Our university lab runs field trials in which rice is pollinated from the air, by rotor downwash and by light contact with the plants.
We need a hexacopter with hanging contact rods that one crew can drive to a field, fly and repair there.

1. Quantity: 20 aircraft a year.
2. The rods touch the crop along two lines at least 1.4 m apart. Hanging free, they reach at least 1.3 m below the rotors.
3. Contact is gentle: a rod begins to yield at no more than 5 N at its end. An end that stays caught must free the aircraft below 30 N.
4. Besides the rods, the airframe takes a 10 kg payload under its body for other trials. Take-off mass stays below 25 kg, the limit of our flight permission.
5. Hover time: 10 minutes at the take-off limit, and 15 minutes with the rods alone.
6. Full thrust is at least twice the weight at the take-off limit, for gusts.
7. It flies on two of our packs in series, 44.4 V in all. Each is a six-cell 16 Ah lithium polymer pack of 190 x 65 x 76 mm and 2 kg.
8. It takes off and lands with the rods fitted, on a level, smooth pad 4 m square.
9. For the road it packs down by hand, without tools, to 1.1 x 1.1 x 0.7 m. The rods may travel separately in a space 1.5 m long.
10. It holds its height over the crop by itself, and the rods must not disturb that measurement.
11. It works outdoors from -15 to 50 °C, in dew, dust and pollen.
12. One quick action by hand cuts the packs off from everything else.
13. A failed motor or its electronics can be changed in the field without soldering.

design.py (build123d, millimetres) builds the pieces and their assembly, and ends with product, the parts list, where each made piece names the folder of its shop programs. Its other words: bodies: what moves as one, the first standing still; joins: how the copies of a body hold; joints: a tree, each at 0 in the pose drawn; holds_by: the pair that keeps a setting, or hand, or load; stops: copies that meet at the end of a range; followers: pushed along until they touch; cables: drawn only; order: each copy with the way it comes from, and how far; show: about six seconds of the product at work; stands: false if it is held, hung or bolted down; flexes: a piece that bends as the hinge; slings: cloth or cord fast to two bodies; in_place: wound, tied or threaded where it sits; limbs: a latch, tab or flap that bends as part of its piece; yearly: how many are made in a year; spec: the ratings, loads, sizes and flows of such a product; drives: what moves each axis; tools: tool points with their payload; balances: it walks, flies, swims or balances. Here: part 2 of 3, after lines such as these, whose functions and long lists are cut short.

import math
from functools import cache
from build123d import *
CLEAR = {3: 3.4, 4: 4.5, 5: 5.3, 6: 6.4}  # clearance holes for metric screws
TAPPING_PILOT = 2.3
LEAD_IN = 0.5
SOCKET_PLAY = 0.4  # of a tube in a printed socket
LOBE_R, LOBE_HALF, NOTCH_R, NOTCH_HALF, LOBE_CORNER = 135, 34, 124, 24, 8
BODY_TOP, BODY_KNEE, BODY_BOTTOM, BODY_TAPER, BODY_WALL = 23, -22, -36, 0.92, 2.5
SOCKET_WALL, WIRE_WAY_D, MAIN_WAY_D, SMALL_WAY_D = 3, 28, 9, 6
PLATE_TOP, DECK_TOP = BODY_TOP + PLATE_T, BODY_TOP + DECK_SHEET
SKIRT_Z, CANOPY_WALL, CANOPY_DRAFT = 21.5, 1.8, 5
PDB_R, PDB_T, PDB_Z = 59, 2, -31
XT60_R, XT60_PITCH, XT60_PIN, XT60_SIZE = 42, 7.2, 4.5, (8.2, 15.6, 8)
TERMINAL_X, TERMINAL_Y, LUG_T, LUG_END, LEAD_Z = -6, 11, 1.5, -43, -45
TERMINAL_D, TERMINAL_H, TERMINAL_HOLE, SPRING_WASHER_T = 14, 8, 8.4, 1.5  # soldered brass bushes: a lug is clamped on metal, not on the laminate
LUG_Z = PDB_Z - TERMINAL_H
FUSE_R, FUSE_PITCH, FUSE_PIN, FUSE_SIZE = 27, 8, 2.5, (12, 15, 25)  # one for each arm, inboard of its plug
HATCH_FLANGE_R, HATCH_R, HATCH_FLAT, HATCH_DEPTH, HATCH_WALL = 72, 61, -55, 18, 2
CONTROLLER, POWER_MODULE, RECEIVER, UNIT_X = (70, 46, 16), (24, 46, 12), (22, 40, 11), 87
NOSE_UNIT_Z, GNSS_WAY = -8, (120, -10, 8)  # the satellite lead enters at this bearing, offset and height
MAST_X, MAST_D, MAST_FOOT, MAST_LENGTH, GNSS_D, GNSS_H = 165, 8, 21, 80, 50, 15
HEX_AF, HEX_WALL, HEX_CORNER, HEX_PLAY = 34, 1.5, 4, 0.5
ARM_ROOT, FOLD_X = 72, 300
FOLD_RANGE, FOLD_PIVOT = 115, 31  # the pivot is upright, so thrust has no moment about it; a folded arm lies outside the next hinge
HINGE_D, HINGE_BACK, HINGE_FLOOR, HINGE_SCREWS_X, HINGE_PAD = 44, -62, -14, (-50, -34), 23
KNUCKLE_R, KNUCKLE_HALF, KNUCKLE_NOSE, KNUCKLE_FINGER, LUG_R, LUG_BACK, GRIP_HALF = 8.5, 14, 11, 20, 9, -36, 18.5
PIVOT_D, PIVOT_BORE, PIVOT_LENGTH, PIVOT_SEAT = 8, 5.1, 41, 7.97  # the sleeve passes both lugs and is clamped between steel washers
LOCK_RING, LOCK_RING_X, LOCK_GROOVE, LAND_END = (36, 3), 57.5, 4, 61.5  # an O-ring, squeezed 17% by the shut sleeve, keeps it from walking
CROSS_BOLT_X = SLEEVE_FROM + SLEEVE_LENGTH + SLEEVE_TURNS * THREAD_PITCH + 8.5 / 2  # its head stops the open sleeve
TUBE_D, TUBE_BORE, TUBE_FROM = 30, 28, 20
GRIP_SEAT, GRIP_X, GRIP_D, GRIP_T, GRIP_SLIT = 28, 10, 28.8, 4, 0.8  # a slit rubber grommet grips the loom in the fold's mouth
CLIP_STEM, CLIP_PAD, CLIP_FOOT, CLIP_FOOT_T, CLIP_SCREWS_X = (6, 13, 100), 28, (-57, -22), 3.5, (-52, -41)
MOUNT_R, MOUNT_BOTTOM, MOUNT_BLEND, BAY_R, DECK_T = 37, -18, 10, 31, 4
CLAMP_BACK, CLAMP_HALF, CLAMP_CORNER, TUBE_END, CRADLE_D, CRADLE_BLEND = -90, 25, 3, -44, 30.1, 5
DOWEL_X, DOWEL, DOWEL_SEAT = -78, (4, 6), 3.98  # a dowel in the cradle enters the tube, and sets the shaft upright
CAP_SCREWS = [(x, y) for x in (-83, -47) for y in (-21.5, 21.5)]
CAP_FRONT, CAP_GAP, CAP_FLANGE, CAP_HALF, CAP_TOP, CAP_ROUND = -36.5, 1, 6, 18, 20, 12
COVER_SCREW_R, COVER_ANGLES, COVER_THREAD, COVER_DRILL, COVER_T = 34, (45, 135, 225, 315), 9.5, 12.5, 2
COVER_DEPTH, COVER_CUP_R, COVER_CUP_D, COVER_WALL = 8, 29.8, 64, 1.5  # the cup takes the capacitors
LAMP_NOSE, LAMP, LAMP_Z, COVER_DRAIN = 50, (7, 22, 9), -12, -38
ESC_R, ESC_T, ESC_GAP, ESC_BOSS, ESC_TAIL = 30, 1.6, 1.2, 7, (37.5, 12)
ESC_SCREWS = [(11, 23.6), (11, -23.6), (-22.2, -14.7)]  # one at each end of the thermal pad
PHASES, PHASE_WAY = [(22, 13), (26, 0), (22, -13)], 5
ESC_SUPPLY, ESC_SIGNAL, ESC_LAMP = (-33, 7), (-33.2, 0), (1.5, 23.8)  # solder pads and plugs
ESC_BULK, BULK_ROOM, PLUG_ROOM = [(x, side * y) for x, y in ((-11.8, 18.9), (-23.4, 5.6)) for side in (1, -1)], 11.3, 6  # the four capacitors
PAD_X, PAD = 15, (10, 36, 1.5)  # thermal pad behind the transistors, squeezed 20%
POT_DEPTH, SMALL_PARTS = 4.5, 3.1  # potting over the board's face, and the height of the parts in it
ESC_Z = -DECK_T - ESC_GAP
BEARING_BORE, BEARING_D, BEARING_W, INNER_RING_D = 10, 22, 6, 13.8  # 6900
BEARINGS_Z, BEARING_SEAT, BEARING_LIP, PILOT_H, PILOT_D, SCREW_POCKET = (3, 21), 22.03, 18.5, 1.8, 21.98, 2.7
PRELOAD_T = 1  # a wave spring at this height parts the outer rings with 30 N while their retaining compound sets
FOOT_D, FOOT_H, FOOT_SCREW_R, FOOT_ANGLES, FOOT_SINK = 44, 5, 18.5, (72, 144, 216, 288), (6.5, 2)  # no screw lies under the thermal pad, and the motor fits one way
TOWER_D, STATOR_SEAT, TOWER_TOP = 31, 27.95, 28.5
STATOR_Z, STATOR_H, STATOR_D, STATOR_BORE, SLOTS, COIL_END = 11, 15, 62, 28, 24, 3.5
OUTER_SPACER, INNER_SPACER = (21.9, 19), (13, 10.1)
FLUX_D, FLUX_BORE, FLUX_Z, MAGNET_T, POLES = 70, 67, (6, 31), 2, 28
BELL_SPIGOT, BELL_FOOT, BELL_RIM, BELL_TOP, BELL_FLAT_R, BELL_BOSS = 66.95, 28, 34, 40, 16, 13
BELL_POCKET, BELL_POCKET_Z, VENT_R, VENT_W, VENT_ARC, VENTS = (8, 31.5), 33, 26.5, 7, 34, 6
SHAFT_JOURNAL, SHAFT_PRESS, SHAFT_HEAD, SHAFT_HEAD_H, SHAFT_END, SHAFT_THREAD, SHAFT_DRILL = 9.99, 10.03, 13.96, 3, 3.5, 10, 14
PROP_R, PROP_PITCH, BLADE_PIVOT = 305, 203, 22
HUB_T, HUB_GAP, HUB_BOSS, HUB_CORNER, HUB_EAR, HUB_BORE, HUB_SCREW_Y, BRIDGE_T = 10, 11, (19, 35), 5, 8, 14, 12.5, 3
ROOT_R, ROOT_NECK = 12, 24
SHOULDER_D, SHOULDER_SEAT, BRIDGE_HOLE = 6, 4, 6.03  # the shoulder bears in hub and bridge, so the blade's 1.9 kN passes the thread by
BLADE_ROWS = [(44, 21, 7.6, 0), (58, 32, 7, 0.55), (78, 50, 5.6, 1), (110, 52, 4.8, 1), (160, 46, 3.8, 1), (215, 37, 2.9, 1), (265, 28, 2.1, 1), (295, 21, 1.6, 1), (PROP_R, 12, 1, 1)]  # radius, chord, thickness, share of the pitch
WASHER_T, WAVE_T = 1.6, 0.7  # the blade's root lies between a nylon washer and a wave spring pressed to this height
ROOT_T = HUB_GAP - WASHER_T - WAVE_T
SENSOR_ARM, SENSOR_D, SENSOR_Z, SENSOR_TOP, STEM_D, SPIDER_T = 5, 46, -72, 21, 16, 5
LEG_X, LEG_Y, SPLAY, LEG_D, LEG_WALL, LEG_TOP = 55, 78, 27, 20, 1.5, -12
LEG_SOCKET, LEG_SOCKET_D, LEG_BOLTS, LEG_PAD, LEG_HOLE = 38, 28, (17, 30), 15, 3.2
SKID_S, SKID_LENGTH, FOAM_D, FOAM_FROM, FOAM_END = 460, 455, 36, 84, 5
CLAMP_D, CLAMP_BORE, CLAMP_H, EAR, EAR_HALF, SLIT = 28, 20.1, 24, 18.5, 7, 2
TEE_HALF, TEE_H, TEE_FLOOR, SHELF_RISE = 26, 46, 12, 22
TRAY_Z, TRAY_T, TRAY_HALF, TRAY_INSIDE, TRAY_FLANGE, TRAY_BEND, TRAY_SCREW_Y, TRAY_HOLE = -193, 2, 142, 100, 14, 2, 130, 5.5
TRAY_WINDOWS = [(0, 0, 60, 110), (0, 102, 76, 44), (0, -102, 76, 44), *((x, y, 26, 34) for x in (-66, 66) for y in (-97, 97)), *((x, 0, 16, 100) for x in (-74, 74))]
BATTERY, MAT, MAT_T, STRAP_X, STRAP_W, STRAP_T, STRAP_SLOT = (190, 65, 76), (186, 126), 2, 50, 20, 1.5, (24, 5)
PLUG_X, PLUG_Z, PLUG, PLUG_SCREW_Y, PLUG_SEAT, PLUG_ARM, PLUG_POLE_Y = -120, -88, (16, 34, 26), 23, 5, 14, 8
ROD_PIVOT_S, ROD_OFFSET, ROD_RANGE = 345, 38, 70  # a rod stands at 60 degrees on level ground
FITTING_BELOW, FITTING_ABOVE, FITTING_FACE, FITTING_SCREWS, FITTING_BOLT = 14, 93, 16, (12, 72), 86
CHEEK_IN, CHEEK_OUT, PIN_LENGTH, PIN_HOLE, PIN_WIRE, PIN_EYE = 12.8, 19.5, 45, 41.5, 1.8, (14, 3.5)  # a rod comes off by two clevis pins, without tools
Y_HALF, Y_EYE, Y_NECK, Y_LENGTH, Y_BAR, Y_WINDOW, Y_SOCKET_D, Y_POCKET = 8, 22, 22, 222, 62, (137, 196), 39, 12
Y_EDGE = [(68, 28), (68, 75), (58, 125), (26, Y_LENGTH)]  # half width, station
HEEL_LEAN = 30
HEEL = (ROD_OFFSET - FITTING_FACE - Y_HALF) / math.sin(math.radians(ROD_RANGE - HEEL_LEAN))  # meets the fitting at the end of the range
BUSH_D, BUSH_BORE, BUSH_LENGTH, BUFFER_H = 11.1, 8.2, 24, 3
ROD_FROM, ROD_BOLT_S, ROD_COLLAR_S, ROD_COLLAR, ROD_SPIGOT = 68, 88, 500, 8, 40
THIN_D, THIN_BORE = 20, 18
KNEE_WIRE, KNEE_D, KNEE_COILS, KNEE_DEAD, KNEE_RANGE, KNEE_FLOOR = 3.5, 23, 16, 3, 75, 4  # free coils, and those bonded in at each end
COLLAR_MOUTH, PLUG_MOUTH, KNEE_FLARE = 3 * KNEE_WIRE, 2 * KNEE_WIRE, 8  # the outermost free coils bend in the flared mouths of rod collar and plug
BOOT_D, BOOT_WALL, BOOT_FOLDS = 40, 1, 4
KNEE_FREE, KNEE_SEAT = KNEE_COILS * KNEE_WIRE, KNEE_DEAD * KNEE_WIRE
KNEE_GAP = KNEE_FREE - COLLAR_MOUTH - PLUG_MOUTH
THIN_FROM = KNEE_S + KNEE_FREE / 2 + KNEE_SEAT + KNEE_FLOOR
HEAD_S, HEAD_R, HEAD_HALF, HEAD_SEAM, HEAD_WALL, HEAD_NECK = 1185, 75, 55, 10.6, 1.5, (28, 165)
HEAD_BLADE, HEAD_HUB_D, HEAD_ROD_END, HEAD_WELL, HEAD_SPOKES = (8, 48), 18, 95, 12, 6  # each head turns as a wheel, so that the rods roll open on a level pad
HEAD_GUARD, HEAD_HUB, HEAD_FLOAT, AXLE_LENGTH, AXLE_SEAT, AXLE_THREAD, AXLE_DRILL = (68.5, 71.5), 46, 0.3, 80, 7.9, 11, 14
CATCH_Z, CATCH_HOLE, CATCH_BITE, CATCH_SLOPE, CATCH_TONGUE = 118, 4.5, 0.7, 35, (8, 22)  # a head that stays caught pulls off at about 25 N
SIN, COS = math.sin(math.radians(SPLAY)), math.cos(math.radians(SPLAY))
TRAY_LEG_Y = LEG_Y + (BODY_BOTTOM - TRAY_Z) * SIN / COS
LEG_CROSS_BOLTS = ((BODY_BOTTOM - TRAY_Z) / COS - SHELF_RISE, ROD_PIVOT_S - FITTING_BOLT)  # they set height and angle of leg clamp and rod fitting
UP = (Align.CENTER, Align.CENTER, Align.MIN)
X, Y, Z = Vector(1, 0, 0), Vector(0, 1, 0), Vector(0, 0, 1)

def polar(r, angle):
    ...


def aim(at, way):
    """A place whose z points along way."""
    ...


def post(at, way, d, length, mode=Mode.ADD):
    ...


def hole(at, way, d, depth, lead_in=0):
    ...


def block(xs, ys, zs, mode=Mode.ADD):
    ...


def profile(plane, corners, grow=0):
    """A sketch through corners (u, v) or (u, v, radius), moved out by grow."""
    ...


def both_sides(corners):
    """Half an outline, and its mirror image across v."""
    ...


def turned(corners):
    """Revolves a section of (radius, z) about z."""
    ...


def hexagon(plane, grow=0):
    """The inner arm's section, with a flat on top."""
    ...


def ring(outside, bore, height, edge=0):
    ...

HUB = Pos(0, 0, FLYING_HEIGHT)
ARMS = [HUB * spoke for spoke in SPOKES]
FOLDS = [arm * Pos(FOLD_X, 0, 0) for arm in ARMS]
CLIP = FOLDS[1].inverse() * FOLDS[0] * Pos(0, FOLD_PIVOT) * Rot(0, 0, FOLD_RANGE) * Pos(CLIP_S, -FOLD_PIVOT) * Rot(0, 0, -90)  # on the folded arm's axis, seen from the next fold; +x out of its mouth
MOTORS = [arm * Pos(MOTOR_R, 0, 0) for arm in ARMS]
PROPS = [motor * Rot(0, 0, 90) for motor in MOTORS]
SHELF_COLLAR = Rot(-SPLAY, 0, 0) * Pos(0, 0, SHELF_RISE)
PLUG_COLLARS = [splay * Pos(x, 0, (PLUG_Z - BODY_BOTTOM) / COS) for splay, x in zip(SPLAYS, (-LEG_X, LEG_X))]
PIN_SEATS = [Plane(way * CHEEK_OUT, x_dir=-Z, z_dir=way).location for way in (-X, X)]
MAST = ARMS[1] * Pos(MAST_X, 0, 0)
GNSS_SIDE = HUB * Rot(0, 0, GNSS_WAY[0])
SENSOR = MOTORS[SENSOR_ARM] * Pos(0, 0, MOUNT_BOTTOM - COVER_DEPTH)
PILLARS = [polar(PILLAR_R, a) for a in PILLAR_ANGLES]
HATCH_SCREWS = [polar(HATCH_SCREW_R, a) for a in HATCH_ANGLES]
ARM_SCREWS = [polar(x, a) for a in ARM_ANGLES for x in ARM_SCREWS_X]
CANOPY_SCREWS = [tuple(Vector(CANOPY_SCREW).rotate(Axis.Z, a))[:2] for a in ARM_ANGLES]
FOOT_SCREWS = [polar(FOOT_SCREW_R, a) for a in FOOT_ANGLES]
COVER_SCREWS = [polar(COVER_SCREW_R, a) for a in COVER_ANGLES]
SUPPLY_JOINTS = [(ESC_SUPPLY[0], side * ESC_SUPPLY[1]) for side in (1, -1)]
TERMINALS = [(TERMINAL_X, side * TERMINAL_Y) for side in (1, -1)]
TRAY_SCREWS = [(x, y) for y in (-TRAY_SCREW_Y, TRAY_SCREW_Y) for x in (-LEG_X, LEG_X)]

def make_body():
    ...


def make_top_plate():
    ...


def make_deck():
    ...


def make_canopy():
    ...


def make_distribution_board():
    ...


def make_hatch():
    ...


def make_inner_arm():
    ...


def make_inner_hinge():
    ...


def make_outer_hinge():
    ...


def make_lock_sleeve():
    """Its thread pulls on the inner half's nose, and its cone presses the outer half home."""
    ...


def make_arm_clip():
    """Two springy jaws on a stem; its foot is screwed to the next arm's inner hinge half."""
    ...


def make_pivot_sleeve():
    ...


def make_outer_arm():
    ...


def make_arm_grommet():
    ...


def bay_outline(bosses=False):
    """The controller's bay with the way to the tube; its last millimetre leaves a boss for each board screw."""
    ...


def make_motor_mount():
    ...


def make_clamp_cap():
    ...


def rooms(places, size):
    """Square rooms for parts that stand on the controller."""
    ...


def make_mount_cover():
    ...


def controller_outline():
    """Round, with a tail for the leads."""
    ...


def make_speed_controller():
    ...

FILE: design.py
def make_potting():
    """Poured into the upturned bay, with a bung in the cradle and putty round the phase leads: it covers both sides of the board and all its joints. The plugs are greased."""
    # The room that the board's small parts take in it is drawn as one layer
    depth = ESC_GAP + ESC_T + POT_DEPTH
    with BuildPart() as part:
        extrude(Pos(0, 0, ESC_Z) * bay_outline(), ESC_GAP - depth)
        extrude(Pos(0, 0, ESC_Z) * bay_outline(bosses=True), ESC_GAP)
        split(bisect_by=Plane.YZ.offset(TUBE_END + CRADLE_BLEND))
        extrude(Pos(0, 0, ESC_Z) * controller_outline(), -ESC_T, mode=Mode.SUBTRACT)
        extrude(Pos(0, 0, ESC_Z - ESC_T) * controller_outline(), -SMALL_PARTS, mode=Mode.SUBTRACT)
        extrude(Pos(0, 0, ESC_Z - ESC_T) * rooms(ESC_BULK, BULK_ROOM), -POT_DEPTH, mode=Mode.SUBTRACT)
        extrude(Pos(0, 0, ESC_Z - ESC_T) * rooms((ESC_SIGNAL, ESC_LAMP), PLUG_ROOM), -POT_DEPTH, mode=Mode.SUBTRACT)
        with Locations((PAD_X, 0, ESC_Z)):
            Box(*PAD, align=UP, mode=Mode.SUBTRACT)
        with Locations(*PHASES):
            post((0, 0, 0), -Z, PHASE_WAY, DECK_T)
        with Locations(*SUPPLY_JOINTS):
            post((0, 0, -DECK_T), Z, *FOOT_SINK)
    return part.part


def make_stator_carrier():
    seat, top = BEARING_SEAT / 2, BEARINGS_Z[1] + BEARING_W
    with BuildPart() as part:
        turned([(seat + LEAD_IN, 0), (FOOT_D / 2, 0), (FOOT_D / 2, FOOT_H), (TOWER_D / 2, FOOT_H), (TOWER_D / 2, STATOR_Z), (STATOR_SEAT / 2, STATOR_Z),
                (STATOR_SEAT / 2, TOWER_TOP - LEAD_IN), (STATOR_SEAT / 2 - LEAD_IN, TOWER_TOP), (BEARING_LIP / 2, TOWER_TOP), (BEARING_LIP / 2, top), (seat, top), (seat, LEAD_IN)])
        with Locations(*FOOT_SCREWS):
            hole((0, 0, 0), Z, 3, FOOT_H)
    return part.part


SPACER_H = BEARINGS_Z[1] - BEARINGS_Z[0] - BEARING_W


def make_outer_spacer():
    return ring(*OUTER_SPACER, SPACER_H - PRELOAD_T, 0.3)


def make_inner_spacer():
    return ring(*INNER_SPACER, SPACER_H, 0.3)


def make_stator():
    with BuildPart() as part:
        with BuildSketch(Plane.XY.offset(STATOR_Z)):
            Circle(STATOR_D / 2)
            Circle(STATOR_D / 2 - 1, mode=Mode.SUBTRACT)
            with PolarLocations(STATOR_D / 2, SLOTS, 180 / SLOTS):
                Rectangle(4, 2, mode=Mode.SUBTRACT)
            with PolarLocations(24.5, SLOTS):
                Rectangle(12, 2.4)
            Circle(19)
            Circle(STATOR_BORE / 2, mode=Mode.SUBTRACT)
        extrude(amount=STATOR_H)
    return part.part


def make_winding():
    with BuildPart() as coil:
        with BuildSketch(Plane.YZ.offset(19.5)):
            with Locations((0, STATOR_Z + STATOR_H / 2)):
                SlotOverall(STATOR_H + 2 * COIL_END, 4.8, rotation=90)
                Rectangle(2.4, STATOR_H, mode=Mode.SUBTRACT)
        extrude(amount=10)
    with BuildPart() as part:
        with PolarLocations(0, SLOTS):
            add(coil.part)
        with Locations((0, 0, STATOR_Z - COIL_END)):  # the links from coil to coil, and the three phase ends
            add(ring(55, 50, 2))
    return part.part


def make_flux_ring():
    with BuildPart() as part:
        with Locations((0, 0, FLUX_Z[0])):
            add(ring(FLUX_D, FLUX_BORE, FLUX_Z[1] - FLUX_Z[0], 0.3))
    return part.part


def make_magnet_set():
    # 28 single magnets, drawn as one ring
    outside = FLUX_BORE / 2 - 0.03
    with BuildPart() as part:
        with Locations((0, 0, STATOR_Z - 1)):
            add(ring(2 * outside, FLUX_BORE - 2 * MAGNET_T, STATOR_H + 1))
        with PolarLocations(outside - 1, POLES):
            block((-2, 2), (-0.5, 0.5), (STATOR_Z, STATOR_Z + STATOR_H), Mode.SUBTRACT)
    return part.part


def vent_outline():
    with BuildSketch() as sketch:
        SlotArc(Edge.make_circle(VENT_R, start_angle=-VENT_ARC / 2, end_angle=VENT_ARC / 2), VENT_W)
    return sketch.sketch


def make_bell():
    base, spigot = BEARINGS_Z[1] + BEARING_W, BELL_SPIGOT / 2
    with BuildPart() as part:
        turned([(BEARING_BORE / 2, base), (BELL_BOSS / 2, base), (BELL_BOSS / 2, BELL_FOOT), (spigot - LEAD_IN, BELL_FOOT), (spigot, BELL_FOOT + LEAD_IN), (spigot, FLUX_Z[1]),
                (FLUX_D / 2, FLUX_Z[1]), (FLUX_D / 2, BELL_RIM), (BELL_FLAT_R, BELL_TOP), (BEARING_BORE / 2 + LEAD_IN, BELL_TOP), (BEARING_BORE / 2, BELL_TOP - LEAD_IN)])
        with Locations((0, 0, BELL_FOOT)):
            add(ring(2 * BELL_POCKET[1], 2 * BELL_POCKET[0], BELL_POCKET_Z - BELL_FOOT), mode=Mode.SUBTRACT)
        with BuildSketch(Plane.XY.offset(BELL_POCKET_Z)):
            with PolarLocations(0, VENTS):
                add(vent_outline())
        extrude(amount=BELL_TOP - BELL_POCKET_Z, mode=Mode.SUBTRACT)
        with Locations((0, HUB_SCREW_Y), (0, -HUB_SCREW_Y)):
            hole((0, 0, BELL_POCKET_Z), Z, 4, BELL_TOP - BELL_POCKET_Z)
    return part.part


def make_shaft():
    step, top = BEARINGS_Z[1] + BEARING_W, BELL_TOP + SHAFT_HEAD_H
    with BuildPart() as part:
        turned([(0, SHAFT_END), (SHAFT_JOURNAL / 2 - LEAD_IN, SHAFT_END), (SHAFT_JOURNAL / 2, SHAFT_END + LEAD_IN), (SHAFT_JOURNAL / 2, step), (SHAFT_PRESS / 2, step),
                (SHAFT_PRESS / 2, BELL_TOP), (SHAFT_HEAD / 2, BELL_TOP), (SHAFT_HEAD / 2, top - LEAD_IN), (SHAFT_HEAD / 2 - LEAD_IN, top), (0, top)])
        hole((0, 0, SHAFT_END), Z, 6, SHAFT_THREAD)
        hole((0, 0, SHAFT_END), Z, 5, SHAFT_DRILL)
    return part.part


def boss_outline():
    with BuildSketch() as sketch:
        RectangleRounded(*HUB_BOSS, HUB_CORNER)
    return sketch.sketch


def hub_outline():
    with BuildSketch() as sketch:
        SlotCenterToCenter(2 * BLADE_PIVOT, 2 * HUB_EAR)
        add(boss_outline())
        fillet(sketch.vertices().filter_by(lambda v: abs(abs(v.X) - HUB_BOSS[0] / 2) < 0.01 and abs(abs(v.Y) - HUB_EAR) < 0.01), 4.2)
    return sketch.sketch


def make_propeller_hub():
    with BuildPart() as part:
        extrude(hub_outline(), HUB_T)
        extrude(Pos(0, 0, HUB_T) * boss_outline(), HUB_GAP)
        hole((0, 0, 0), Z, HUB_BORE, HUB_T + HUB_GAP, LEAD_IN)
        with Locations((0, HUB_SCREW_Y), (0, -HUB_SCREW_Y)):
            Hole(CLEAR[4] / 2)
        with Locations((BLADE_PIVOT, 0, HUB_T), (-BLADE_PIVOT, 0, HUB_T)):
            CounterBoreHole(5 / 2, SHOULDER_D / 2, SHOULDER_SEAT)
    return part.part


def make_propeller_bridge():
    with BuildPart() as part:
        extrude(hub_outline(), BRIDGE_T)
        Hole(HUB_BORE / 2 - 1)
        with Locations((0, HUB_SCREW_Y), (0, -HUB_SCREW_Y)):
            Hole(CLEAR[4] / 2)
        with Locations((BLADE_PIVOT, 0), (-BLADE_PIVOT, 0)):
            Hole(BRIDGE_HOLE / 2)
    return part.part


def aerofoil(radius, chord, thickness, share):
    """A blade's section with its leading edge toward +y, set to the propeller's pitch."""
    angle = share * math.degrees(math.atan(PROP_PITCH / (2 * math.pi * radius)))
    nose = min(0.5, 17 / chord) * chord
    rows = [(0, 0, 0), (0.04, 0.3, -0.2), (0.3, 0.5, -0.5), (0.65, 0.4, -0.33), (1, 0.08, -0.08)]  # along the chord, upper and lower skin
    camber = lambda t: share * 0.16 * chord * t * (1 - t)
    with BuildSketch(Plane.YZ.offset(radius - BLADE_PIVOT)) as sketch:
        with BuildLine():
            skins = [Spline(*(Vector(nose - row[0] * chord, camber(row[0]) + row[side] * thickness).rotate(Axis.Z, angle) for row in rows)) for side in (1, 2)]
            Line(skins[0] @ 1, skins[1] @ 1)
        make_face()
    return sketch.sketch


@cache
def make_ccw_blade():
    with BuildPart() as part:
        loft([aerofoil(*row) for row in BLADE_ROWS])
        with BuildSketch():
            Circle(ROOT_R)
            Rectangle(ROOT_NECK, 2 * ROOT_R, align=(Align.MIN, Align.CENTER))
        extrude(amount=ROOT_T / 2, both=True)
        Hole((SHOULDER_D + 0.1) / 2)
    return part.part


def make_cw_blade():
    with BuildPart() as part:
        add(mirror(make_ccw_blade(), Plane.XZ, mode=Mode.PRIVATE))
    return part.part


def make_sensor_bracket():
    depth = MOUNT_BOTTOM - COVER_DEPTH - SENSOR_Z - SENSOR_TOP
    with BuildPart() as part:
        with BuildSketch():
            for a in COVER_ANGLES[:2]:
                SlotCenterToCenter(2 * COVER_SCREW_R, 10, rotation=a)
            Circle(STEM_D / 2 + 4)
        extrude(amount=-SPIDER_T)
        post((0, 0, 0), -Z, STEM_D, depth)
        with BuildSketch(Plane.XY.offset(-depth + 4)):
            Circle(CLEAR[4] / 2 + 2)
        extrude(amount=depth, mode=Mode.SUBTRACT)
        hole((0, 0, 0), -Z, CLEAR[4], depth)
        with Locations(*COVER_SCREWS):
            Hole(CLEAR[3] / 2)
    return part.part


# ---------------------------------------------------------------- landing gear
LEG_LENGTH = SKID_S - TEE_FLOOR - LEG_TOP


def make_leg():
    with BuildPart() as part:
        with Locations((0, 0, -LEG_TOP - LEG_LENGTH)):
            add(ring(LEG_D, LEG_D - 2 * LEG_WALL, LEG_LENGTH))
        for s in (*LEG_BOLTS, *LEG_CROSS_BOLTS):
            hole((-LEG_D / 2, 0, -s), X, LEG_HOLE, LEG_D)
    return part.part


def make_skid():
    with BuildPart() as part:
        post((-SKID_LENGTH / 2, 0, 0), X, LEG_D, SKID_LENGTH)
        hole((-SKID_LENGTH / 2, 0, 0), X, LEG_D - 2 * LEG_WALL, SKID_LENGTH)
        for x in (-LEG_X, LEG_X):
            hole((x, -LEG_D / 2, 0), Y, LEG_HOLE, LEG_D)
    return part.part


def make_tee_clamp():
    with BuildPart() as part:
        post((-TEE_HALF, 0, 0), X, CLAMP_D, 2 * TEE_HALF)
        post((0, 0, 0), Z, CLAMP_D - 0.4, TEE_H)
        extrude(profile(Plane.XZ, both_sides([(TEE_HALF, 0), (TEE_HALF, EAR + 5, 6), (10, TEE_H - 2)])), EAR_HALF, both=True)
        post((0, -LEG_PAD, 0), Y, 9, 2 * LEG_PAD)
        hole((0, -LEG_PAD, 0), Y, CLEAR[3], 2 * LEG_PAD)
        for way in (X, -X):
            hole(-TEE_HALF * way, way, CLAMP_BORE, TEE_HALF, LEAD_IN)
        hole((0, 0, TEE_H), -Z, CLAMP_BORE, TEE_H - TEE_FLOOR, LEAD_IN)
        block((-TEE_HALF, TEE_HALF), (-SLIT / 2, SLIT / 2), (0, TEE_H), Mode.SUBTRACT)
        for x in (-EAR, EAR):
            hole((x, -EAR_HALF, EAR), Y, CLEAR[4], 2 * EAR_HALF)
    return part.part


def collar_blank():
    """A collar for a leg, with ears toward -y."""
    with BuildPart() as part:
        Cylinder(CLAMP_D / 2, CLAMP_H)
        extrude(profile(Plane.YZ, [(0, -8), (0, 8), (-EAR - 6, 8, 5), (-EAR - 6, -8, 5)]), EAR_HALF, both=True)
    return part.part


def collar_bore():
    """Its bore, slit and screw hole."""
    with BuildPart() as part:
        Cylinder(CLAMP_BORE / 2, 3 * CLAMP_H)
        block((-SLIT / 2, SLIT / 2), (-EAR - 7, 0), (-CLAMP_H / 2, CLAMP_H / 2))
        post((-EAR_HALF, -EAR, 0), X, CLEAR[4], 2 * EAR_HALF)
    return part.part


def make_leg_clamp():
    screw = TRAY_LEG_Y - TRAY_SCREW_Y
    blank, bore = collar_blank(), collar_bore()
    with BuildPart() as part:
        add(SHELF_COLLAR * blank)
        extrude(profile(Plane.YZ, [(14, 0), (screw + 8, 0), (screw + 8, 12, 3), (26, 23), (14, 23)]), 7, both=True)
        with Locations(SHELF_COLLAR):
            post((-LEG_PAD, 0, 0), X, 9, 2 * LEG_PAD)
            hole((-LEG_PAD, 0, 0), X, CLEAR[3], 2 * LEG_PAD)
        add(SHELF_COLLAR * bore, mode=Mode.SUBTRACT)
        hole((0, screw, 0), Z, 5, 9)
    return part.part


def make_plug_bracket():
    reach = LEG_Y + (BODY_BOTTOM - PLUG_Z) * SIN / COS
    blank, bore = collar_blank(), collar_bore()
    with BuildPart() as part:
        with BuildSketch(Plane.XY.offset(PLUG_Z)):
            for side in (1, -1):
                SlotCenterPoint(((PLUG_X - LEG_X) / 2, side * (reach + PLUG_SCREW_Y) / 2), (-LEG_X, side * reach), PLUG_ARM)
            with Locations((PLUG_X, 0)):
                RectangleRounded(PLUG[0] + 8, 2 * PLUG_SCREW_Y + 12, 5)
                Rectangle(PLUG[0] + 0.4, PLUG[1] + 0.4, mode=Mode.SUBTRACT)
                with Locations((0, PLUG_SCREW_Y), (0, -PLUG_SCREW_Y)):
                    Circle(TAPPING_PILOT / 2, mode=Mode.SUBTRACT)
        extrude(amount=PLUG_SEAT, both=True)
        with Locations(*PLUG_COLLARS):
            add(blank)
            add(bore, mode=Mode.SUBTRACT)
    return part.part


STRAP_SLOTS = [(x, y * (BATTERY[1] + STRAP_T / 2)) for x in (-STRAP_X, STRAP_X) for y in (-1, 1)]


def tray_openings():
    with BuildSketch() as sketch:
        for x, y, length, width in TRAY_WINDOWS:
            with Locations((x, y)):
                RectangleRounded(length, width, 6)
        with Locations(*STRAP_SLOTS):
            SlotCenterToCenter(*STRAP_SLOT)
    return sketch.sketch


def make_battery_plate():
    outside = TRAY_INSIDE + TRAY_T
    section = [(outside, -TRAY_T, TRAY_BEND + TRAY_T), (outside, TRAY_FLANGE - TRAY_T), (TRAY_INSIDE, TRAY_FLANGE - TRAY_T), (TRAY_INSIDE, 0, TRAY_BEND)]
    with BuildPart() as part:
        extrude(profile(Plane.XZ, both_sides(section)), TRAY_HALF, both=True)
        extrude(tray_openings(), -TRAY_T, mode=Mode.SUBTRACT)
        with Locations(*TRAY_SCREWS):
            hole((0, 0, 0), -Z, TRAY_HOLE, TRAY_T)
    return part.part


def make_mast_clamp():
    ear = HEX_AF / 2 + 9
    with BuildPart() as part:
        extrude(hexagon(Plane.YZ, 4), 8, both=True)
        post((0, 0, 0), Z, MAST_D + 6, MAST_FOOT + 18)
        extrude(profile(Plane.XZ, both_sides([(7, -ear - 6, 5), (7, 0)])), EAR_HALF, both=True)
        extrude(hexagon(Plane.YZ, 0.05), 8, both=True, mode=Mode.SUBTRACT)
        block((-8, 8), (-SLIT / 2, SLIT / 2), (-ear - 6, 0), Mode.SUBTRACT)
        hole((0, -EAR_HALF, -ear), Y, CLEAR[4], 2 * EAR_HALF)
        hole((0, 0, MAST_FOOT + 18), -Z, MAST_D + SOCKET_PLAY, 18, LEAD_IN)
    return part.part


def make_mast():
    return ring(MAST_D, MAST_D - 2, MAST_LENGTH)


# ---------------------------------------------------------------- rods
def make_red_fitting():
    low, high, shoulder = -FITTING_BELOW, FITTING_ABOVE, FITTING_BOLT - 6
    with BuildPart() as part:
        post((0, 0, low), Z, CLAMP_D, high - low)
        extrude(profile(Plane.YZ, [(0, low), (0, shoulder), (-FITTING_FACE, shoulder - 6), (-FITTING_FACE, low)]), CHEEK_OUT, both=True)
        for x in (-CHEEK_OUT, CHEEK_IN):
            cheek = [(-FITTING_FACE, low), (-ROD_OFFSET - 6, low), (-ROD_OFFSET - 13, low + 8, 6), (-ROD_OFFSET - 13, 16, 12), (-FITTING_FACE, shoulder - 6)]
            extrude(profile(Plane.YZ.offset(x), cheek), CHEEK_OUT - CHEEK_IN)
        block((-EAR_HALF, EAR_HALF), (0, EAR + 6), (low, high))
        block((-LEG_PAD, LEG_PAD), (-4.5, 4.5), (low, high))
        hole((0, 0, high), -Z, CLAMP_BORE + 0.1, high - low, LEAD_IN)
        block((-SLIT / 2, SLIT / 2), (0, EAR + 6), (low, high), Mode.SUBTRACT)
        for z in FITTING_SCREWS:
            hole((-EAR_HALF, EAR, z), X, CLEAR[4], 2 * EAR_HALF)
        hole((-LEG_PAD, 0, FITTING_BOLT), X, CLEAR[3], 2 * LEG_PAD)
        for way in (X, -X):
            hole(Vector(0, -ROD_OFFSET) - way * CHEEK_OUT, way, BUSH_BORE, CHEEK_OUT, LEAD_IN)
        # The clip's eye lies between two pegs, so that the bush turns and the pin doesn't
        with Locations(*(Pos(0, -ROD_OFFSET) * seat for seat in PIN_SEATS)):
            for side in (1, -1):
                post((-PIN_EYE[0], PIN_EYE[1] + side * (PIN_EYE[1] + PIN_WIRE / 2 + 1.7), -2 * CHEEK_OUT), -Z, 3, 4)
    return part.part


BUFFER_S, BUFFER_Y = SKID_S - ROD_PIVOT_S, ROD_OFFSET - LEG_D / 2 - BUFFER_H


def make_y_bracket():
    inner = LEG_X - Y_EYE / 2
    half = [(inner, 0), (inner + Y_EYE, 0), (inner + Y_EYE, -Y_NECK), *((w, -s, 10) for w, s in Y_EDGE)]
    with BuildPart() as part:
        with BuildSketch(Plane.XZ):
            add(profile(Plane.XY, both_sides([(inner - 3, -Y_BAR, 8), (inner, -Y_NECK), *half])))
            add(profile(Plane.XY, both_sides([(36, -Y_WINDOW[0], 4), (17, -Y_WINDOW[1], 1)])), mode=Mode.SUBTRACT)
        extrude(amount=Y_HALF, both=True)
        # Pockets in the inboard face
        for side in (1, -1):
            for pocket in ([(22, -68), (63, -68), (63, -76), (58, -98), (22, -98)], [(22, -101), (57, -101), (51, -131), (22, -131)]):
                extrude(profile(Plane.XZ.offset(-Y_HALF), [(side * x, z, 2) for x, z in pocket]), Y_POCKET, mode=Mode.SUBTRACT)
        # Eyes with their heels
        for x in (-LEG_X, LEG_X):
            with BuildSketch(Plane.YZ.offset(x)):
                Circle(Y_HALF + 3)
                SlotCenterPoint(polar(HEEL / 2, 90 + HEEL_LEAN), (0, 0), 2 * Y_HALF)
            extrude(amount=Y_EYE / 2, both=True)
            hole((x - Y_EYE / 2, 0, 0), X, BUSH_D - 0.1, Y_EYE, LEAD_IN)
        # Socket and ring for the rod, seat for the buffer
        post((0, 0, -Y_BAR), -Z, Y_SOCKET_D, Y_WINDOW[0] - Y_BAR)
        post((0, 0, -Y_WINDOW[1]), -Z, Y_SOCKET_D, Y_LENGTH - Y_WINDOW[1])
        post((0, 0, -BUFFER_S), Y, 14, BUFFER_Y)
        hole((0, 0, -Y_LENGTH), Z, TUBE_D + SOCKET_PLAY, Y_LENGTH - ROD_FROM, LEAD_IN)
        hole((0, 0, -Y_BAR), -Z, TUBE_BORE - 4, ROD_FROM - Y_BAR)
        for way in (Y, -Y):
            hole(Vector(0, 0, -ROD_BOLT_S) + way * GRIP_HALF, way, 14, 2)
        hole((0, -GRIP_HALF, -ROD_BOLT_S), Y, CLEAR[5], 2 * GRIP_HALF)
    return part.part


def make_pivot_bush():
    return ring(BUSH_D, BUSH_BORE, BUSH_LENGTH, 0.3)


def rod_tube(outside, bore, start, end, holes):
    with BuildPart() as part:
        with Locations((0, 0, -end)):
            add(ring(outside, bore, end - start))
        for s, d in holes:
            hole((0, -outside / 2, -s), Y, d, outside)
    return part.part


def make_upper_rod():
    return rod_tube(TUBE_D, TUBE_BORE, ROD_FROM, ROD_COLLAR_S, [(ROD_BOLT_S, 5.1)])


def make_lower_rod():
    return rod_tube(THIN_D, THIN_BORE, THIN_FROM, HEAD_S - HEAD_ROD_END, [(HEAD_S - CATCH_Z, CATCH_HOLE)])


def knee_socket(mouth):
    """The room for one end of the spring: a flared mouth, kept free of glue, and behind it the seat of the bonded coils."""
    r, depth = (KNEE_D + 0.2) / 2, mouth + KNEE_SEAT
    with BuildPart() as part:
        turned([(0, 0), (r + mouth * math.tan(math.radians(KNEE_FLARE)), 0), (r, mouth), (r, depth), (0, depth)])
    return part.part


def make_rod_collar():
    """Bonded into the upper rod; its socket takes the spring's upper coils."""
    spigot, socket = (TUBE_BORE - SOCKET_PLAY) / 2, knee_socket(COLLAR_MOUTH)
    with BuildPart() as part:
        turned([(0, -ROD_COLLAR), (TUBE_D / 2, -ROD_COLLAR), (TUBE_D / 2, 0), (spigot, 0), (spigot, ROD_SPIGOT - 1), (spigot - 1, ROD_SPIGOT), (0, ROD_SPIGOT)])
        add(Pos(0, 0, -ROD_COLLAR) * socket, mode=Mode.SUBTRACT)
        hole((0, 0, 0), Z, KNEE_D - KNEE_WIRE - 0.5, ROD_SPIGOT)
    return part.part


def make_rod_plug():
    """Bonded into the lower rod; its cup takes the spring's lower coils."""
    spigot, top, socket = (THIN_BORE - SOCKET_PLAY) / 2, KNEE_FLOOR + KNEE_SEAT + PLUG_MOUTH, knee_socket(PLUG_MOUTH)
    with BuildPart() as part:
        turned([(0, -ROD_SPIGOT), (spigot - 1, -ROD_SPIGOT), (spigot, 1 - ROD_SPIGOT), (spigot, 0), (TUBE_D / 2 - 3, 0), (TUBE_D / 2, 3), (TUBE_D / 2, top), (0, top)])
        add(aim((0, 0, top), -Z) * socket, mode=Mode.SUBTRACT)
        hole((0, 0, top), -Z, 8, top + ROD_SPIGOT)  # drain
    return part.part


def make_head_collar():
    (d, top), (thick, wide), (tongue, reach), foot = HEAD_NECK, HEAD_BLADE, CATCH_TONGUE, HEAD_R + 2
    run = 1 / math.tan(math.radians(CATCH_SLOPE))
    tip = CATCH_HOLE / 2 - CATCH_BITE * run
    with BuildPart() as part:
        # Socket for the rod, a blade down to the wheel's hub, and a ring that shuts the seam between the shells against stalks
        turned([(0, foot), (d / 2 - 4, foot), (d / 2, foot + 4), (d / 2, top - 2), (d / 2 - 2, top), (0, top)])
        with BuildSketch(Plane.YZ):
            Circle(HEAD_GUARD[1])
            Circle(HEAD_GUARD[0], mode=Mode.SUBTRACT)
            add(profile(Plane.XY, both_sides([(HEAD_HUB_D / 2 - 1, 0), (wide / 2, HEAD_R - 5, 10), (d / 2 - 2, HEAD_ROD_END + 5)])))
            with PolarLocations(0, 3, 90):
                Rectangle(HEAD_GUARD[0] + 1, 2.5, align=(Align.MIN, Align.CENTER))
        extrude(amount=thick / 2, both=True)
        post((-HEAD_HUB / 2, 0, 0), X, HEAD_HUB_D, HEAD_HUB)
        for way in (X, -X):
            hole(-way * HEAD_HUB / 2, way, BUSH_D - 0.1, HEAD_HUB / 2, LEAD_IN)
        hole((0, 0, top), -Z, THIN_D + SOCKET_PLAY, top - HEAD_ROD_END, LEAD_IN)
        # Two tongues, whose conical pips snap into the rod's cross hole
        with BuildSketch(Plane.XZ):
            with Locations((0, CATCH_Z + reach)):
                Rectangle(tongue + 2, reach + 5, align=(Align.CENTER, Align.MAX))
                Rectangle(tongue, reach + 4, align=(Align.CENTER, Align.MAX), mode=Mode.SUBTRACT)
        extrude(amount=d, both=True, mode=Mode.SUBTRACT)
        with Locations(*(aim(Z * CATCH_Z + way * (THIN_D / 2 - CATCH_BITE), way) for way in (Y, -Y))):
            Cone(tip, tip + 1.5 * run, 1.5, align=UP)
        # Drain, which is also the eye for a cord
        hole((0, 0, HEAD_ROD_END), -Z, THIN_BORE - 4, 8)
        hole((-d / 2, 0, HEAD_ROD_END - 6), X, 5, d)
    return part.part


def make_head_axle():
    with BuildPart() as part:
        Cylinder(PIVOT_D / 2, AXLE_LENGTH)
        for way in (Z, -Z):
            hole(-way * AXLE_LENGTH / 2, way, 4, AXLE_THREAD)
            hole(-way * AXLE_LENGTH / 2, way, 3.3, AXLE_DRILL)
    return part.part


SHELL_BOSS = (BUSH_LENGTH + HEAD_FLOAT - HEAD_SEAM / 2, (AXLE_LENGTH - HEAD_SEAM) / 2)


def make_head_shell():
    high, (boss, seat) = HEAD_HALF - HEAD_SEAM / 2, SHELL_BOSS
    in_wall = lambda z: ((HEAD_R - HEAD_WALL / 2) * math.sqrt(1 - (z / (high - HEAD_WALL / 2)) ** 2), z)
    with BuildPart() as part:
        with BuildSketch(Plane.XZ):
            Ellipse(HEAD_R, high)
            Ellipse(HEAD_R - HEAD_WALL, high - HEAD_WALL, mode=Mode.SUBTRACT)
            Rectangle(HEAD_R, high, align=(Align.MIN, Align.MIN), mode=Mode.INTERSECT)
        revolve(axis=Axis.Z)
        add(ring(2 * HEAD_R - 1.5, 2 * HEAD_R - 12, 2))
        # The boss that is pressed on the axle, its well and its spokes
        post((0, 0, boss), Z, HEAD_WELL + 2 * HEAD_WALL, high - 1 - boss)
        for a in range(0, 180, 360 // HEAD_SPOKES):
            extrude(profile(Plane.XZ.rotated((0, 0, a)), both_sides([in_wall(boss), in_wall(boss + 5)])), HEAD_WALL / 2, both=True)
        hole((0, 0, seat), Z, HEAD_WELL, high)
        hole((0, 0, boss), Z, AXLE_SEAT, high, LEAD_IN)
    return part.part


# ---------------------------------------------------------------- bought parts
@cache
def make_cap_screw(d, length):
    """ISO 4762."""
    head, key = {3: (5.5, 2.5), 4: (7, 3), 5: (8.5, 4)}[d]
    with BuildPart() as part:
        turned([(0, -length), (0.38 * d, -length), (d / 2, 0.12 * d - length), (d / 2, 0), (head / 2, 0), (head / 2, 0.9 * d), (0.45 * head, d), (0, d)])
        with BuildSketch(Plane.XY.offset(d)):
            RegularPolygon(key / 2, 6, major_radius=False)
        extrude(amount=-0.55 * d, mode=Mode.SUBTRACT)
    return part.part


@cache
def make_button_screw(d, length):
    """ISO 7380."""
    head, key = {3: (5.7, 2), 4: (7.6, 2.5), 6: (10.5, 4)}[d]
    with BuildPart() as part:
        turned([(0, -length), (0.38 * d, -length), (d / 2, 0.12 * d - length), (d / 2, 0), (head / 2, 0), (head / 2, 0.1 * d), (0.4 * head, 0.36 * d), (0.24 * head, 0.55 * d), (0, 0.55 * d)])
        with BuildSketch(Plane.XY.offset(0.55 * d)):
            RegularPolygon(key / 2, 6, major_radius=False)
        extrude(amount=-0.33 * d, mode=Mode.SUBTRACT)
    return part.part


def make_tapping_screw():
    with BuildPart() as part:
        turned([(0, -9.5), (0.3, -9.5), (1.45, -7.2), (1.45, 0), (2.75, 0), (2.75, 1.4), (1.8, 2.4), (0, 2.4)])
        with PolarLocations(0, 2, angular_range=180):
            block((-1.4, 1.4), (-0.3, 0.3), (1.1, 2.4), Mode.SUBTRACT)
    return part.part


SHOULDER_L, SHOULDER_THREAD, SHOULDER_R = SHOULDER_SEAT + HUB_GAP + BRIDGE_T, 6, (SHOULDER_D - 0.03) / 2  # f9

def make_shoulder_screw():
    with BuildPart() as part:
        turned([(0, -SHOULDER_L - SHOULDER_THREAD), (2.5, -SHOULDER_L - SHOULDER_THREAD), (2.5, -SHOULDER_L), (SHOULDER_R, -SHOULDER_L), (SHOULDER_R, 0), (5, 0), (5, 4), (4.5, 4.5), (0, 4.5)])
        with BuildSketch(Plane.XY.offset(4.5)):
            RegularPolygon(1.5, 6, major_radius=False)
        extrude(amount=-2.5, mode=Mode.SUBTRACT)
    return part.part


@cache
def make_nut(d):
    """ISO 10511, with its nylon ring."""
    flats, body, total = {3: (5.5, 2.4, 4), 4: (7, 3.2, 5), 5: (8, 4.7, 6.2), 6: (10, 5.2, 7)}[d]
    with BuildPart() as part:
        with BuildSketch():
            RegularPolygon(flats / 2, 6, major_radius=False)
        extrude(amount=body)
        Cylinder(0.47 * flats, total, align=UP)
        Hole(d / 2)
    return part.part


def make_insert(d):
    with BuildPart() as part:
        with Locations((0, 0, -6)):
            add(ring(d + 1, d, 6))
    return part.part


def make_dowel():
    """ISO 2338."""
    with BuildPart() as part:
        Cylinder(DOWEL[0] / 2, DOWEL[1], align=UP)
        chamfer(part.edges().filter_by(GeomType.CIRCLE), 0.4)
    return part.part


def make_lock_ring():
    with BuildPart() as part:
        Torus(sum(LOCK_RING) / 2, LOCK_RING[1] / 2)
    return part.part


def make_clevis_pin():
    """ISO 2341 B."""
    r = PIVOT_D / 2
    with BuildPart() as part:
        turned([(0, -PIN_LENGTH), (r - 1, -PIN_LENGTH), (r, 2 - PIN_LENGTH), (r, 0), (7, 0), (7, 2), (6, 3), (0, 3)])
        hole((-r, 0, -PIN_HOLE), X, 2, PIVOT_D)
    return part.part


def make_pin_clip():
    """An R-clip: the straight leg passes the pin's hole, and the bowed one hugs the pin."""
    hug = (PIVOT_D + PIN_WIRE) / 2
    with BuildPart() as part:
        with BuildLine():
            leg = Line((11, 0), (-PIN_EYE[0], 0))
            eye = JernArc(leg @ 1, leg % 1, PIN_EYE[1], -180)
            Spline(eye @ 1, (-6.5, 3.6), (0, hug), (6, 3.4), (11, 4.6), tangents=[X, X, X, X, (1, 0.5)])
        with BuildSketch(Plane.YZ.offset(11)):
            Circle(PIN_WIRE / 2)
        sweep()
    return part.part


def make_knee_spring():
    # The coils are drawn just apart
    pitch, coils, r = KNEE_WIRE, KNEE_COILS + 2 * KNEE_DEAD - 1, (KNEE_D - KNEE_WIRE) / 2
    with BuildPart() as part:
        with BuildLine() as path:
            for k in range(coils):
                Helix(pitch, pitch, r, center=(0, 0, (k - coils / 2) * pitch))
        with BuildSketch(Plane((r, 0, -coils * pitch / 2), z_dir=(0, 2 * math.pi * r, pitch))):
            Circle(KNEE_WIRE / 2 - 0.02)
        sweep(path=path.wire(), is_frenet=True)
    return part.part


def make_knee_boot():
    end, pitch = KNEE_GAP / 2 + ROD_COLLAR, KNEE_GAP / BOOT_FOLDS
    folds = [(BOOT_D / 2 - BOOT_WALL if k % 2 else TUBE_D / 2, (k - BOOT_FOLDS) * pitch / 2) for k in range(2 * BOOT_FOLDS + 1)]
    inside = [(TUBE_D / 2, -end), *folds, (TUBE_D / 2, end)]
    with BuildPart() as part:
        turned([*inside, *((r + BOOT_WALL, z) for r, z in reversed(inside))])
    return part.part


def make_terminal_bush():
    with BuildPart() as part:
        post((0, 0, 0), -Z, TERMINAL_D, TERMINAL_H)
        post((0, 0, 0), Z, TERMINAL_HOLE - 0.2, PDB_T + 0.5)
        Hole(6 / 2)
    return part.part


def make_buffer():
    with BuildPart() as part:
        turned([(0, 0), (5, 0), (4.2, -BUFFER_H), (0, -BUFFER_H)])
    return part.part


def make_foam_sleeve():
    length = SKID_LENGTH / 2 + FOAM_END - FOAM_FROM
    with BuildPart() as part:
        Cylinder(FOAM_D / 2, length, align=UP)
        fillet(part.edges().sort_by(Axis.Z)[-1], 5)
        hole((0, 0, 0), Z, LEG_D - 0.4, length - FOAM_END)
    return part.part


def make_grommet(lead_d, hole_d, wall):
    bore, groove, rim = lead_d / 2 + 0.05, hole_d / 2, hole_d / 2 + 1.5
    with BuildPart() as part:
        turned([(bore, -1.5), (rim, -1.5), (rim, 0), (groove, 0), (groove, wall), (rim, wall), (rim, wall + 1.5), (bore, wall + 1.5)])
    return part.part


def make_lug():
    drop, end = LEAD_Z - LUG_Z, LUG_END - TERMINAL_X
    with BuildPart() as part:
        post((0, 0, 0), -Z, 13, LUG_T)
        extrude(profile(Plane.XZ, [(0, 0), (-8, 0), (-21, drop + 2), (-21, drop - 1), (-7.3, -LUG_T), (0, -LUG_T)]), 4, both=True)
        post((end, 0, drop), X, 9, -end - 20)
        Hole(CLEAR[6] / 2)
    return part.part


def xt60_outline(z, grow=0):
    """One end is pointed, so that it goes in one way only."""
    w, l = XT60_SIZE[0] / 2, XT60_SIZE[1] / 2
    return profile(Plane.XY.offset(z), [(-w, l), (-w, 2.5 - l), (-1.5, -l), (1.5, -l), (w, 2.5 - l), (w, l)], grow)


def make_xt60_socket():
    with BuildPart() as part:
        extrude(xt60_outline(0), 2 * XT60_SIZE[2])
        extrude(xt60_outline(XT60_SIZE[2], -0.9), XT60_SIZE[2], mode=Mode.SUBTRACT)
        with Locations((0, XT60_PITCH / 2), (0, -XT60_PITCH / 2)):
            post((0, 0, 0), -Z, XT60_PIN - 0.2, PDB_T + 1)
    return part.part


def make_arm_fuse():
    # The fuse and its holder are drawn as one
    with BuildPart() as part:
        Box(*FUSE_SIZE, align=UP)
        with Locations((0, FUSE_PITCH / 2), (0, -FUSE_PITCH / 2)):
            post((0, 0, 0), -Z, FUSE_PIN - 0.2, PDB_T + 1)
    return part.part


def make_xt60_plug():
    with BuildPart() as part:
        extrude(xt60_outline(XT60_SIZE[2], -0.88), XT60_SIZE[2])
        extrude(xt60_outline(2 * XT60_SIZE[2]), XT60_SIZE[2])
    return part.part


def make_main_socket():
    # The socket and its panel holder are drawn as one
    with BuildPart() as part:
        Box(*PLUG)
        with BuildSketch():
            SlotCenterToCenter(2 * PLUG_SCREW_Y, 9, rotation=90)
            with Locations((0, PLUG_SCREW_Y), (0, -PLUG_SCREW_Y)):
                Circle(1.6, mode=Mode.SUBTRACT)
        extrude(amount=2.5)
        extrude(profile(Plane.XY.offset(-PLUG[2] / 2), [(-6, -15), (6, -15, 5), (6, 15, 5), (-6, 15)]), 10, mode=Mode.SUBTRACT)
    return part.part


def make_main_plug():
    with BuildPart() as part:
        block((-PLUG[0] / 2, PLUG[0] / 2), (-PLUG[1] / 2, PLUG[1] / 2), (-PLUG[2] / 2 - 20, -PLUG[2] / 2))
        fillet(part.edges().filter_by(Axis.Z), 3)
        extrude(profile(Plane.XY.offset(-PLUG[2] / 2), [(-6, -15), (6, -15, 5), (6, 15, 5), (-6, 15)], 0.02), 10)
    return part.part


def make_unit(size, sockets=0):
    """A cased electronic unit, with a row of sockets at each end if asked for."""
    with BuildPart() as part:
        Box(*size, align=UP)
        fillet(part.edges().filter_by(Axis.Z), 3)
        chamfer(part.faces().sort_by(Axis.Z)[-1].edges(), 1)
        if sockets:
            with Locations((0, 0, size[2] - 1)):
                with GridLocations(size[0] - 14, 6, 2, sockets):
                    Box(8, 3, 1, align=UP, mode=Mode.SUBTRACT)
    return part.part


def make_battery():
    with BuildPart() as part:
        Box(*BATTERY, align=UP)
        fillet(part.edges().filter_by(Axis.X), 4)
    return part.part


def make_strap():
    loop = both_sides([(BATTERY[1], -TRAY_T, 0.5), (BATTERY[1], MAT_T + BATTERY[2], 4)])
    with BuildPart() as part:
        extrude(profile(Plane.YZ, loop, STRAP_T), STRAP_W / 2, both=True)
        extrude(profile(Plane.YZ, loop), STRAP_W / 2, both=True, mode=Mode.SUBTRACT)
    return part.part


def make_camera():
    with BuildPart() as part:
        Box(22, 22, 12, align=UP)
        fillet(part.edges().filter_by(Axis.Z), 3)
        Cylinder(7, 20, align=UP)
        hole((0, 0, 20), -Z, 10, 1)
    return part.part


def make_gnss():
    with BuildPart() as part:
        turned([(0, -12), (7, -12), (7, 0), (GNSS_D / 2, 2, 1), (GNSS_D / 2, GNSS_H, 8), (0, GNSS_H)])
        hole((0, 0, -12), Z, MAST_D + 0.1, 12)
    return part.part


def make_height_sensor():
    with BuildPart() as part:
        Sphere(SENSOR_D / 2)
        Box(SENSOR_D, SENSOR_D, 2 * SENSOR_TOP, mode=Mode.INTERSECT)
        with Locations((4.5, 0, -SENSOR_TOP), (-4.5, 0, -SENSOR_TOP)):
            Cylinder(3.5, 2, align=UP, mode=Mode.SUBTRACT)
        hole((0, 0, SENSOR_TOP), -Z, 4, 8)
    return part.part


def make_slab(size):
    with BuildPart() as part:
        Box(*size)
    return part.part


# ---------------------------------------------------------------- assembly
if __name__ == "__main__":
    inner_arm, inner_hinge, outer_hinge, lock_sleeve, outer_arm = make_inner_arm(), make_inner_hinge(), make_outer_hinge(), make_lock_sleeve(), make_outer_arm()
    motor_mount, clamp_cap, mount_cover, speed_controller = make_motor_mount(), make_clamp_cap(), make_mount_cover(), make_speed_controller()
    carrier, stator, winding, outer_spacer, inner_spacer = make_stator_carrier(), make_stator(), make_winding(), make_outer_spacer(), make_inner_spacer()
    bell, shaft, flux_ring, magnet_set = make_bell(), make_shaft(), make_flux_ring(), make_magnet_set()
    prop_hub, bridge, ccw_blade, cw_blade = make_propeller_hub(), make_propeller_bridge(), make_ccw_blade(), make_cw_blade()
    leg, skid, tee_clamp, leg_clamp, foam_sleeve = make_leg(), make_skid(), make_tee_clamp(), make_leg_clamp(), make_foam_sleeve()
    red_fitting, y_bracket, pivot_bush, pivot_sleeve = make_red_fitting(), make_y_bracket(), make_pivot_bush(), make_pivot_sleeve()
    upper_rod, lower_rod, rod_collar, head_collar, head_shell = make_upper_rod(), make_lower_rod(), make_rod_collar(), make_head_collar(), make_head_shell()
    inner_ring, outer_ring = ring(INNER_RING_D, BEARING_BORE, BEARING_W), ring(BEARING_D, INNER_RING_D + 0.6, BEARING_W, 0.3)
    washer, wave_washer, shoulder_screw, tapping_screw = ring(12, 6.4, WASHER_T), ring(12, 6.4, WAVE_T), make_shoulder_screw(), make_tapping_screw()
    insert_m3, insert_m4, buffer = make_insert(3), make_insert(4), make_buffer()
    xt60_socket, xt60_plug, lug, grommet, battery, strap = make_xt60_socket(), make_xt60_plug(), make_lug(), make_grommet(6.5, MAIN_WAY_D, HATCH_WALL), make_battery(), make_strap()
    arm_grommet, arm_lamp, thermal_pad, arm_fuse = make_arm_grommet(), make_slab(LAMP), make_slab(PAD), make_arm_fuse()
    arm_clip, lock_ring, dowel, potting, terminal_bush = make_arm_clip(), make_lock_ring(), make_dowel(), make_potting(), make_terminal_bush()
    rod_plug, knee_spring, knee_boot, head_axle, clevis_pin, pin_clip = make_rod_plug(), make_knee_spring(), make_knee_boot(), make_head_axle(), make_clevis_pin(), make_pin_clip()
    washer_m4, washer_m5, spring_washer, preload_spring = ring(9, 4.3, 0.8), ring(10, 5.3, 1), ring(14, 6.4, SPRING_WASHER_T), ring(21.7, 18, PRELOAD_T)
    cap, button, nut = make_cap_screw, make_button_screw, make_nut
    down = lambda x, y, z: aim((x, y, z), -Z)
    hub_top = BELL_TOP + HUB_T + HUB_GAP

    assembly = Compound(children=[
        HUB * make_body(),  # Centre body-1
        HUB * Pos(0, 0, BODY_TOP) * make_top_plate(),  # Top plate-1
        HUB * Pos(0, 0, BODY_TOP) * make_deck(),  # Controller deck-1
        HUB * make_canopy(),  # Canopy-1
        *[HUB * Pos(*p, BODY_TOP) * insert_m3 for p in CANOPY_SCREWS + PILLARS],  # Body insert
        *[HUB * Pos(*p, PLATE_TOP + CANOPY_WALL) * button(3, 8) for p in CANOPY_SCREWS],  # Canopy screw
        *[HUB * Pos(*p, DECK_TOP) * button(3, 8) for p in PILLARS],  # Deck screw
        HUB * Pos(0, 0, DECK_TOP) * make_unit(CONTROLLER, 6),  # Flight controller-1
        HUB * Pos(UNIT_X, 0, PLATE_TOP) * make_unit(POWER_MODULE),  # Power module-1
        HUB * Pos(-UNIT_X, 0, PLATE_TOP) * make_unit(RECEIVER),  # Radio receiver-1
        HUB * aim((NOTCH_R, 0, NOSE_UNIT_Z), X) * make_camera(),  # Camera-1
        HUB * Pos(-NOTCH_R, 0, NOSE_UNIT_Z) * Rot(0, -90, 0) * make_unit((16, 26, 7)),  # Status lamp-1
        MAST * make_mast_clamp(),  # Mast clamp-1
        MAST * Pos(0, 0, MAST_FOOT) * make_mast(),  # Mast-1
        MAST * Pos(0, 0, MAST_FOOT + MAST_LENGTH) * make_gnss(),  # Satellite receiver-1
        GNSS_SIDE * aim((NOTCH_R, *GNSS_WAY[1:]), -X) * make_grommet(3, SMALL_WAY_D, BODY_WALL),  # Small grommet-1
        HUB * Pos(0, 0, PDB_Z) * make_distribution_board(),  # Distribution board-1
        *[arm * Pos(XT60_R, 0, PDB_Z + PDB_T) * xt60_socket for arm in ARMS],  # Arm socket
        *[arm * Pos(XT60_R, 0, PDB_Z + PDB_T) * xt60_plug for arm in ARMS],  # Arm plug
        *[arm * Pos(FUSE_R, 0, PDB_Z + PDB_T) * arm_fuse for arm in ARMS],  # Arm fuse
        *[HUB * down(*p, PDB_Z) * tapping_screw for p in PILLARS],  # Board screw
        *[HUB * Pos(*p, PDB_Z) * terminal_bush for p in TERMINALS],  # Terminal bush
        *[HUB * Pos(*p, LUG_Z) * lug for p in TERMINALS],  # Ring lug
        *[HUB * down(*p, LUG_Z - LUG_T) * spring_washer for p in TERMINALS],  # Terminal washer
        *[HUB * down(*p, LUG_Z - LUG_T - SPRING_WASHER_T) * button(6, 10) for p in TERMINALS],  # Terminal screw
        HUB * Pos(0, 0, BODY_BOTTOM) * make_hatch(),  # Board cover-1
        *[HUB * aim((HATCH_FLAT, y, LEAD_Z), X) * grommet for _, y in TERMINALS],  # Grommet
        *[HUB * down(*p, BODY_BOTTOM - HATCH_WALL) * tapping_screw for p in HATCH_SCREWS],  # Board cover screw

        *[arm * inner_arm for arm in ARMS],  # Inner arm
        *[HUB * Pos(*p, PLATE_TOP) * cap(3, 12) for p in ARM_SCREWS],  # Arm screw
        *[fold * inner_hinge for fold in FOLDS],  # Inner hinge half
        *[arm * Pos(FOLD_X + x, 0, HINGE_PAD) * button(3, 10) for arm in ARMS for x in HINGE_SCREWS_X],  # Hinge screw
        *[fold * outer_hinge for fold in FOLDS],  # Outer hinge half
        *[fold * lock_sleeve for fold in FOLDS],  # Lock sleeve
        *[fold * aim((LOCK_RING_X, 0, 0), X) * lock_ring for fold in FOLDS],  # Lock O-ring
        *[fold * CLIP * arm_clip for fold in FOLDS],  # Arm clip
        *[fold * aim((x, -CLIP_PAD - CLIP_FOOT_T, 0), -Y) * tapping_screw for fold in FOLDS for x in CLIP_SCREWS_X],  # Clip screw
        *[fold * Pos(0, FOLD_PIVOT, -PIVOT_LENGTH / 2) * pivot_sleeve for fold in FOLDS],  # Pivot sleeve
        *[fold * aim(Y * FOLD_PIVOT + way * PIVOT_LENGTH / 2, way) * washer_m5 for fold in FOLDS for way in (Z, -Z)],  # Fold washer
        *[fold * Pos(0, FOLD_PIVOT, PIVOT_LENGTH / 2 + 1) * cap(5, 50) for fold in FOLDS],  # Fold bolt
        *[fold * down(0, FOLD_PIVOT, -PIVOT_LENGTH / 2 - 1) * nut(5) for fold in FOLDS],  # Fold nut
        *[fold * outer_arm for fold in FOLDS],  # Outer arm
        *[fold * Plane.YZ.offset(GRIP_X).location * arm_grommet for fold in FOLDS],  # Cable grommet
        *[fold * Pos(CROSS_BOLT_X, 0, GRIP_HALF) * cap(5, 45) for fold in FOLDS],  # Arm cross bolt
        *[fold * Pos(CROSS_BOLT_X, 0, -GRIP_HALF) * Rot(180, 0, 30) * nut(5) for fold in FOLDS],  # Arm cross nut

        *[motor * motor_mount for motor in MOTORS],  # Motor mount
        *[motor * Pos(DOWEL_X, 0, MOUNT_BOTTOM) * dowel for motor in MOTORS],  # Mount dowel
        *[motor * clamp_cap for motor in MOTORS],  # Clamp cap
        *[motor * Pos(*p, CAP_FLANGE) * cap(3, 10) for motor in MOTORS for p in CAP_SCREWS],  # Clamp screw
        *[motor * Pos(PAD_X, 0, ESC_Z + PAD[2] / 2) * thermal_pad for motor in MOTORS],  # Thermal pad
        *[motor * Pos(0, 0, ESC_Z) * Rot(180, 0, 0) * speed_controller for motor in MOTORS],  # Speed controller
        *[motor * down(*p, ESC_Z - ESC_T) * button(3, 6) for motor in MOTORS for p in ESC_SCREWS],  # Controller screw
        *[motor * potting for motor in MOTORS],  # Potting
        *[motor * mount_cover for motor in MOTORS],  # Mount cover
        *[motor * Pos(LAMP_NOSE - LAMP[0] / 2, 0, LAMP_Z) * arm_lamp for motor in MOTORS],  # Arm lamp
        *[motor * down(*p, MOUNT_BOTTOM - COVER_DEPTH) * button(3, 16) for motor in MOTORS[:SENSOR_ARM] for p in COVER_SCREWS],  # Mount cover screw
        *[SENSOR * down(*p, -SPIDER_T) * button(3, 20) for p in COVER_SCREWS],  # Accessory screw
        SENSOR * make_sensor_bracket(),  # Sensor bracket-1
        MOTORS[SENSOR_ARM] * Pos(0, 0, SENSOR_Z) * make_height_sensor(),  # Height sensor-1
        MOTORS[SENSOR_ARM] * Pos(0, 0, SENSOR_Z + SENSOR_TOP + 4) * button(4, 10),  # Sensor screw-1
        *[motor * carrier for motor in MOTORS],  # Stator carrier
        *[motor * down(*p, FOOT_SINK[1] - DECK_T) * button(3, 6) for motor in MOTORS for p in FOOT_SCREWS],  # Motor screw with thread lock
        *[motor * stator for motor in MOTORS],  # Stator
        *[motor * winding for motor in MOTORS],  # Winding
        *[motor * Pos(0, 0, z) * outer_ring for motor in MOTORS for z in BEARINGS_Z],  # Bearing outer ring
        *[motor * Pos(0, 0, z) * inner_ring for motor in MOTORS for z in BEARINGS_Z],  # Bearing inner ring
        *[motor * Pos(0, 0, BEARINGS_Z[0] + BEARING_W) * preload_spring for motor in MOTORS],  # Preload spring
        *[motor * Pos(0, 0, BEARINGS_Z[0] + BEARING_W + PRELOAD_T) * outer_spacer for motor in MOTORS],  # Outer spacer
        *[motor * Pos(0, 0, BEARINGS_Z[0] + BEARING_W) * inner_spacer for motor in MOTORS],  # Inner spacer
        *[prop * shaft for prop in PROPS],  # Motor shaft
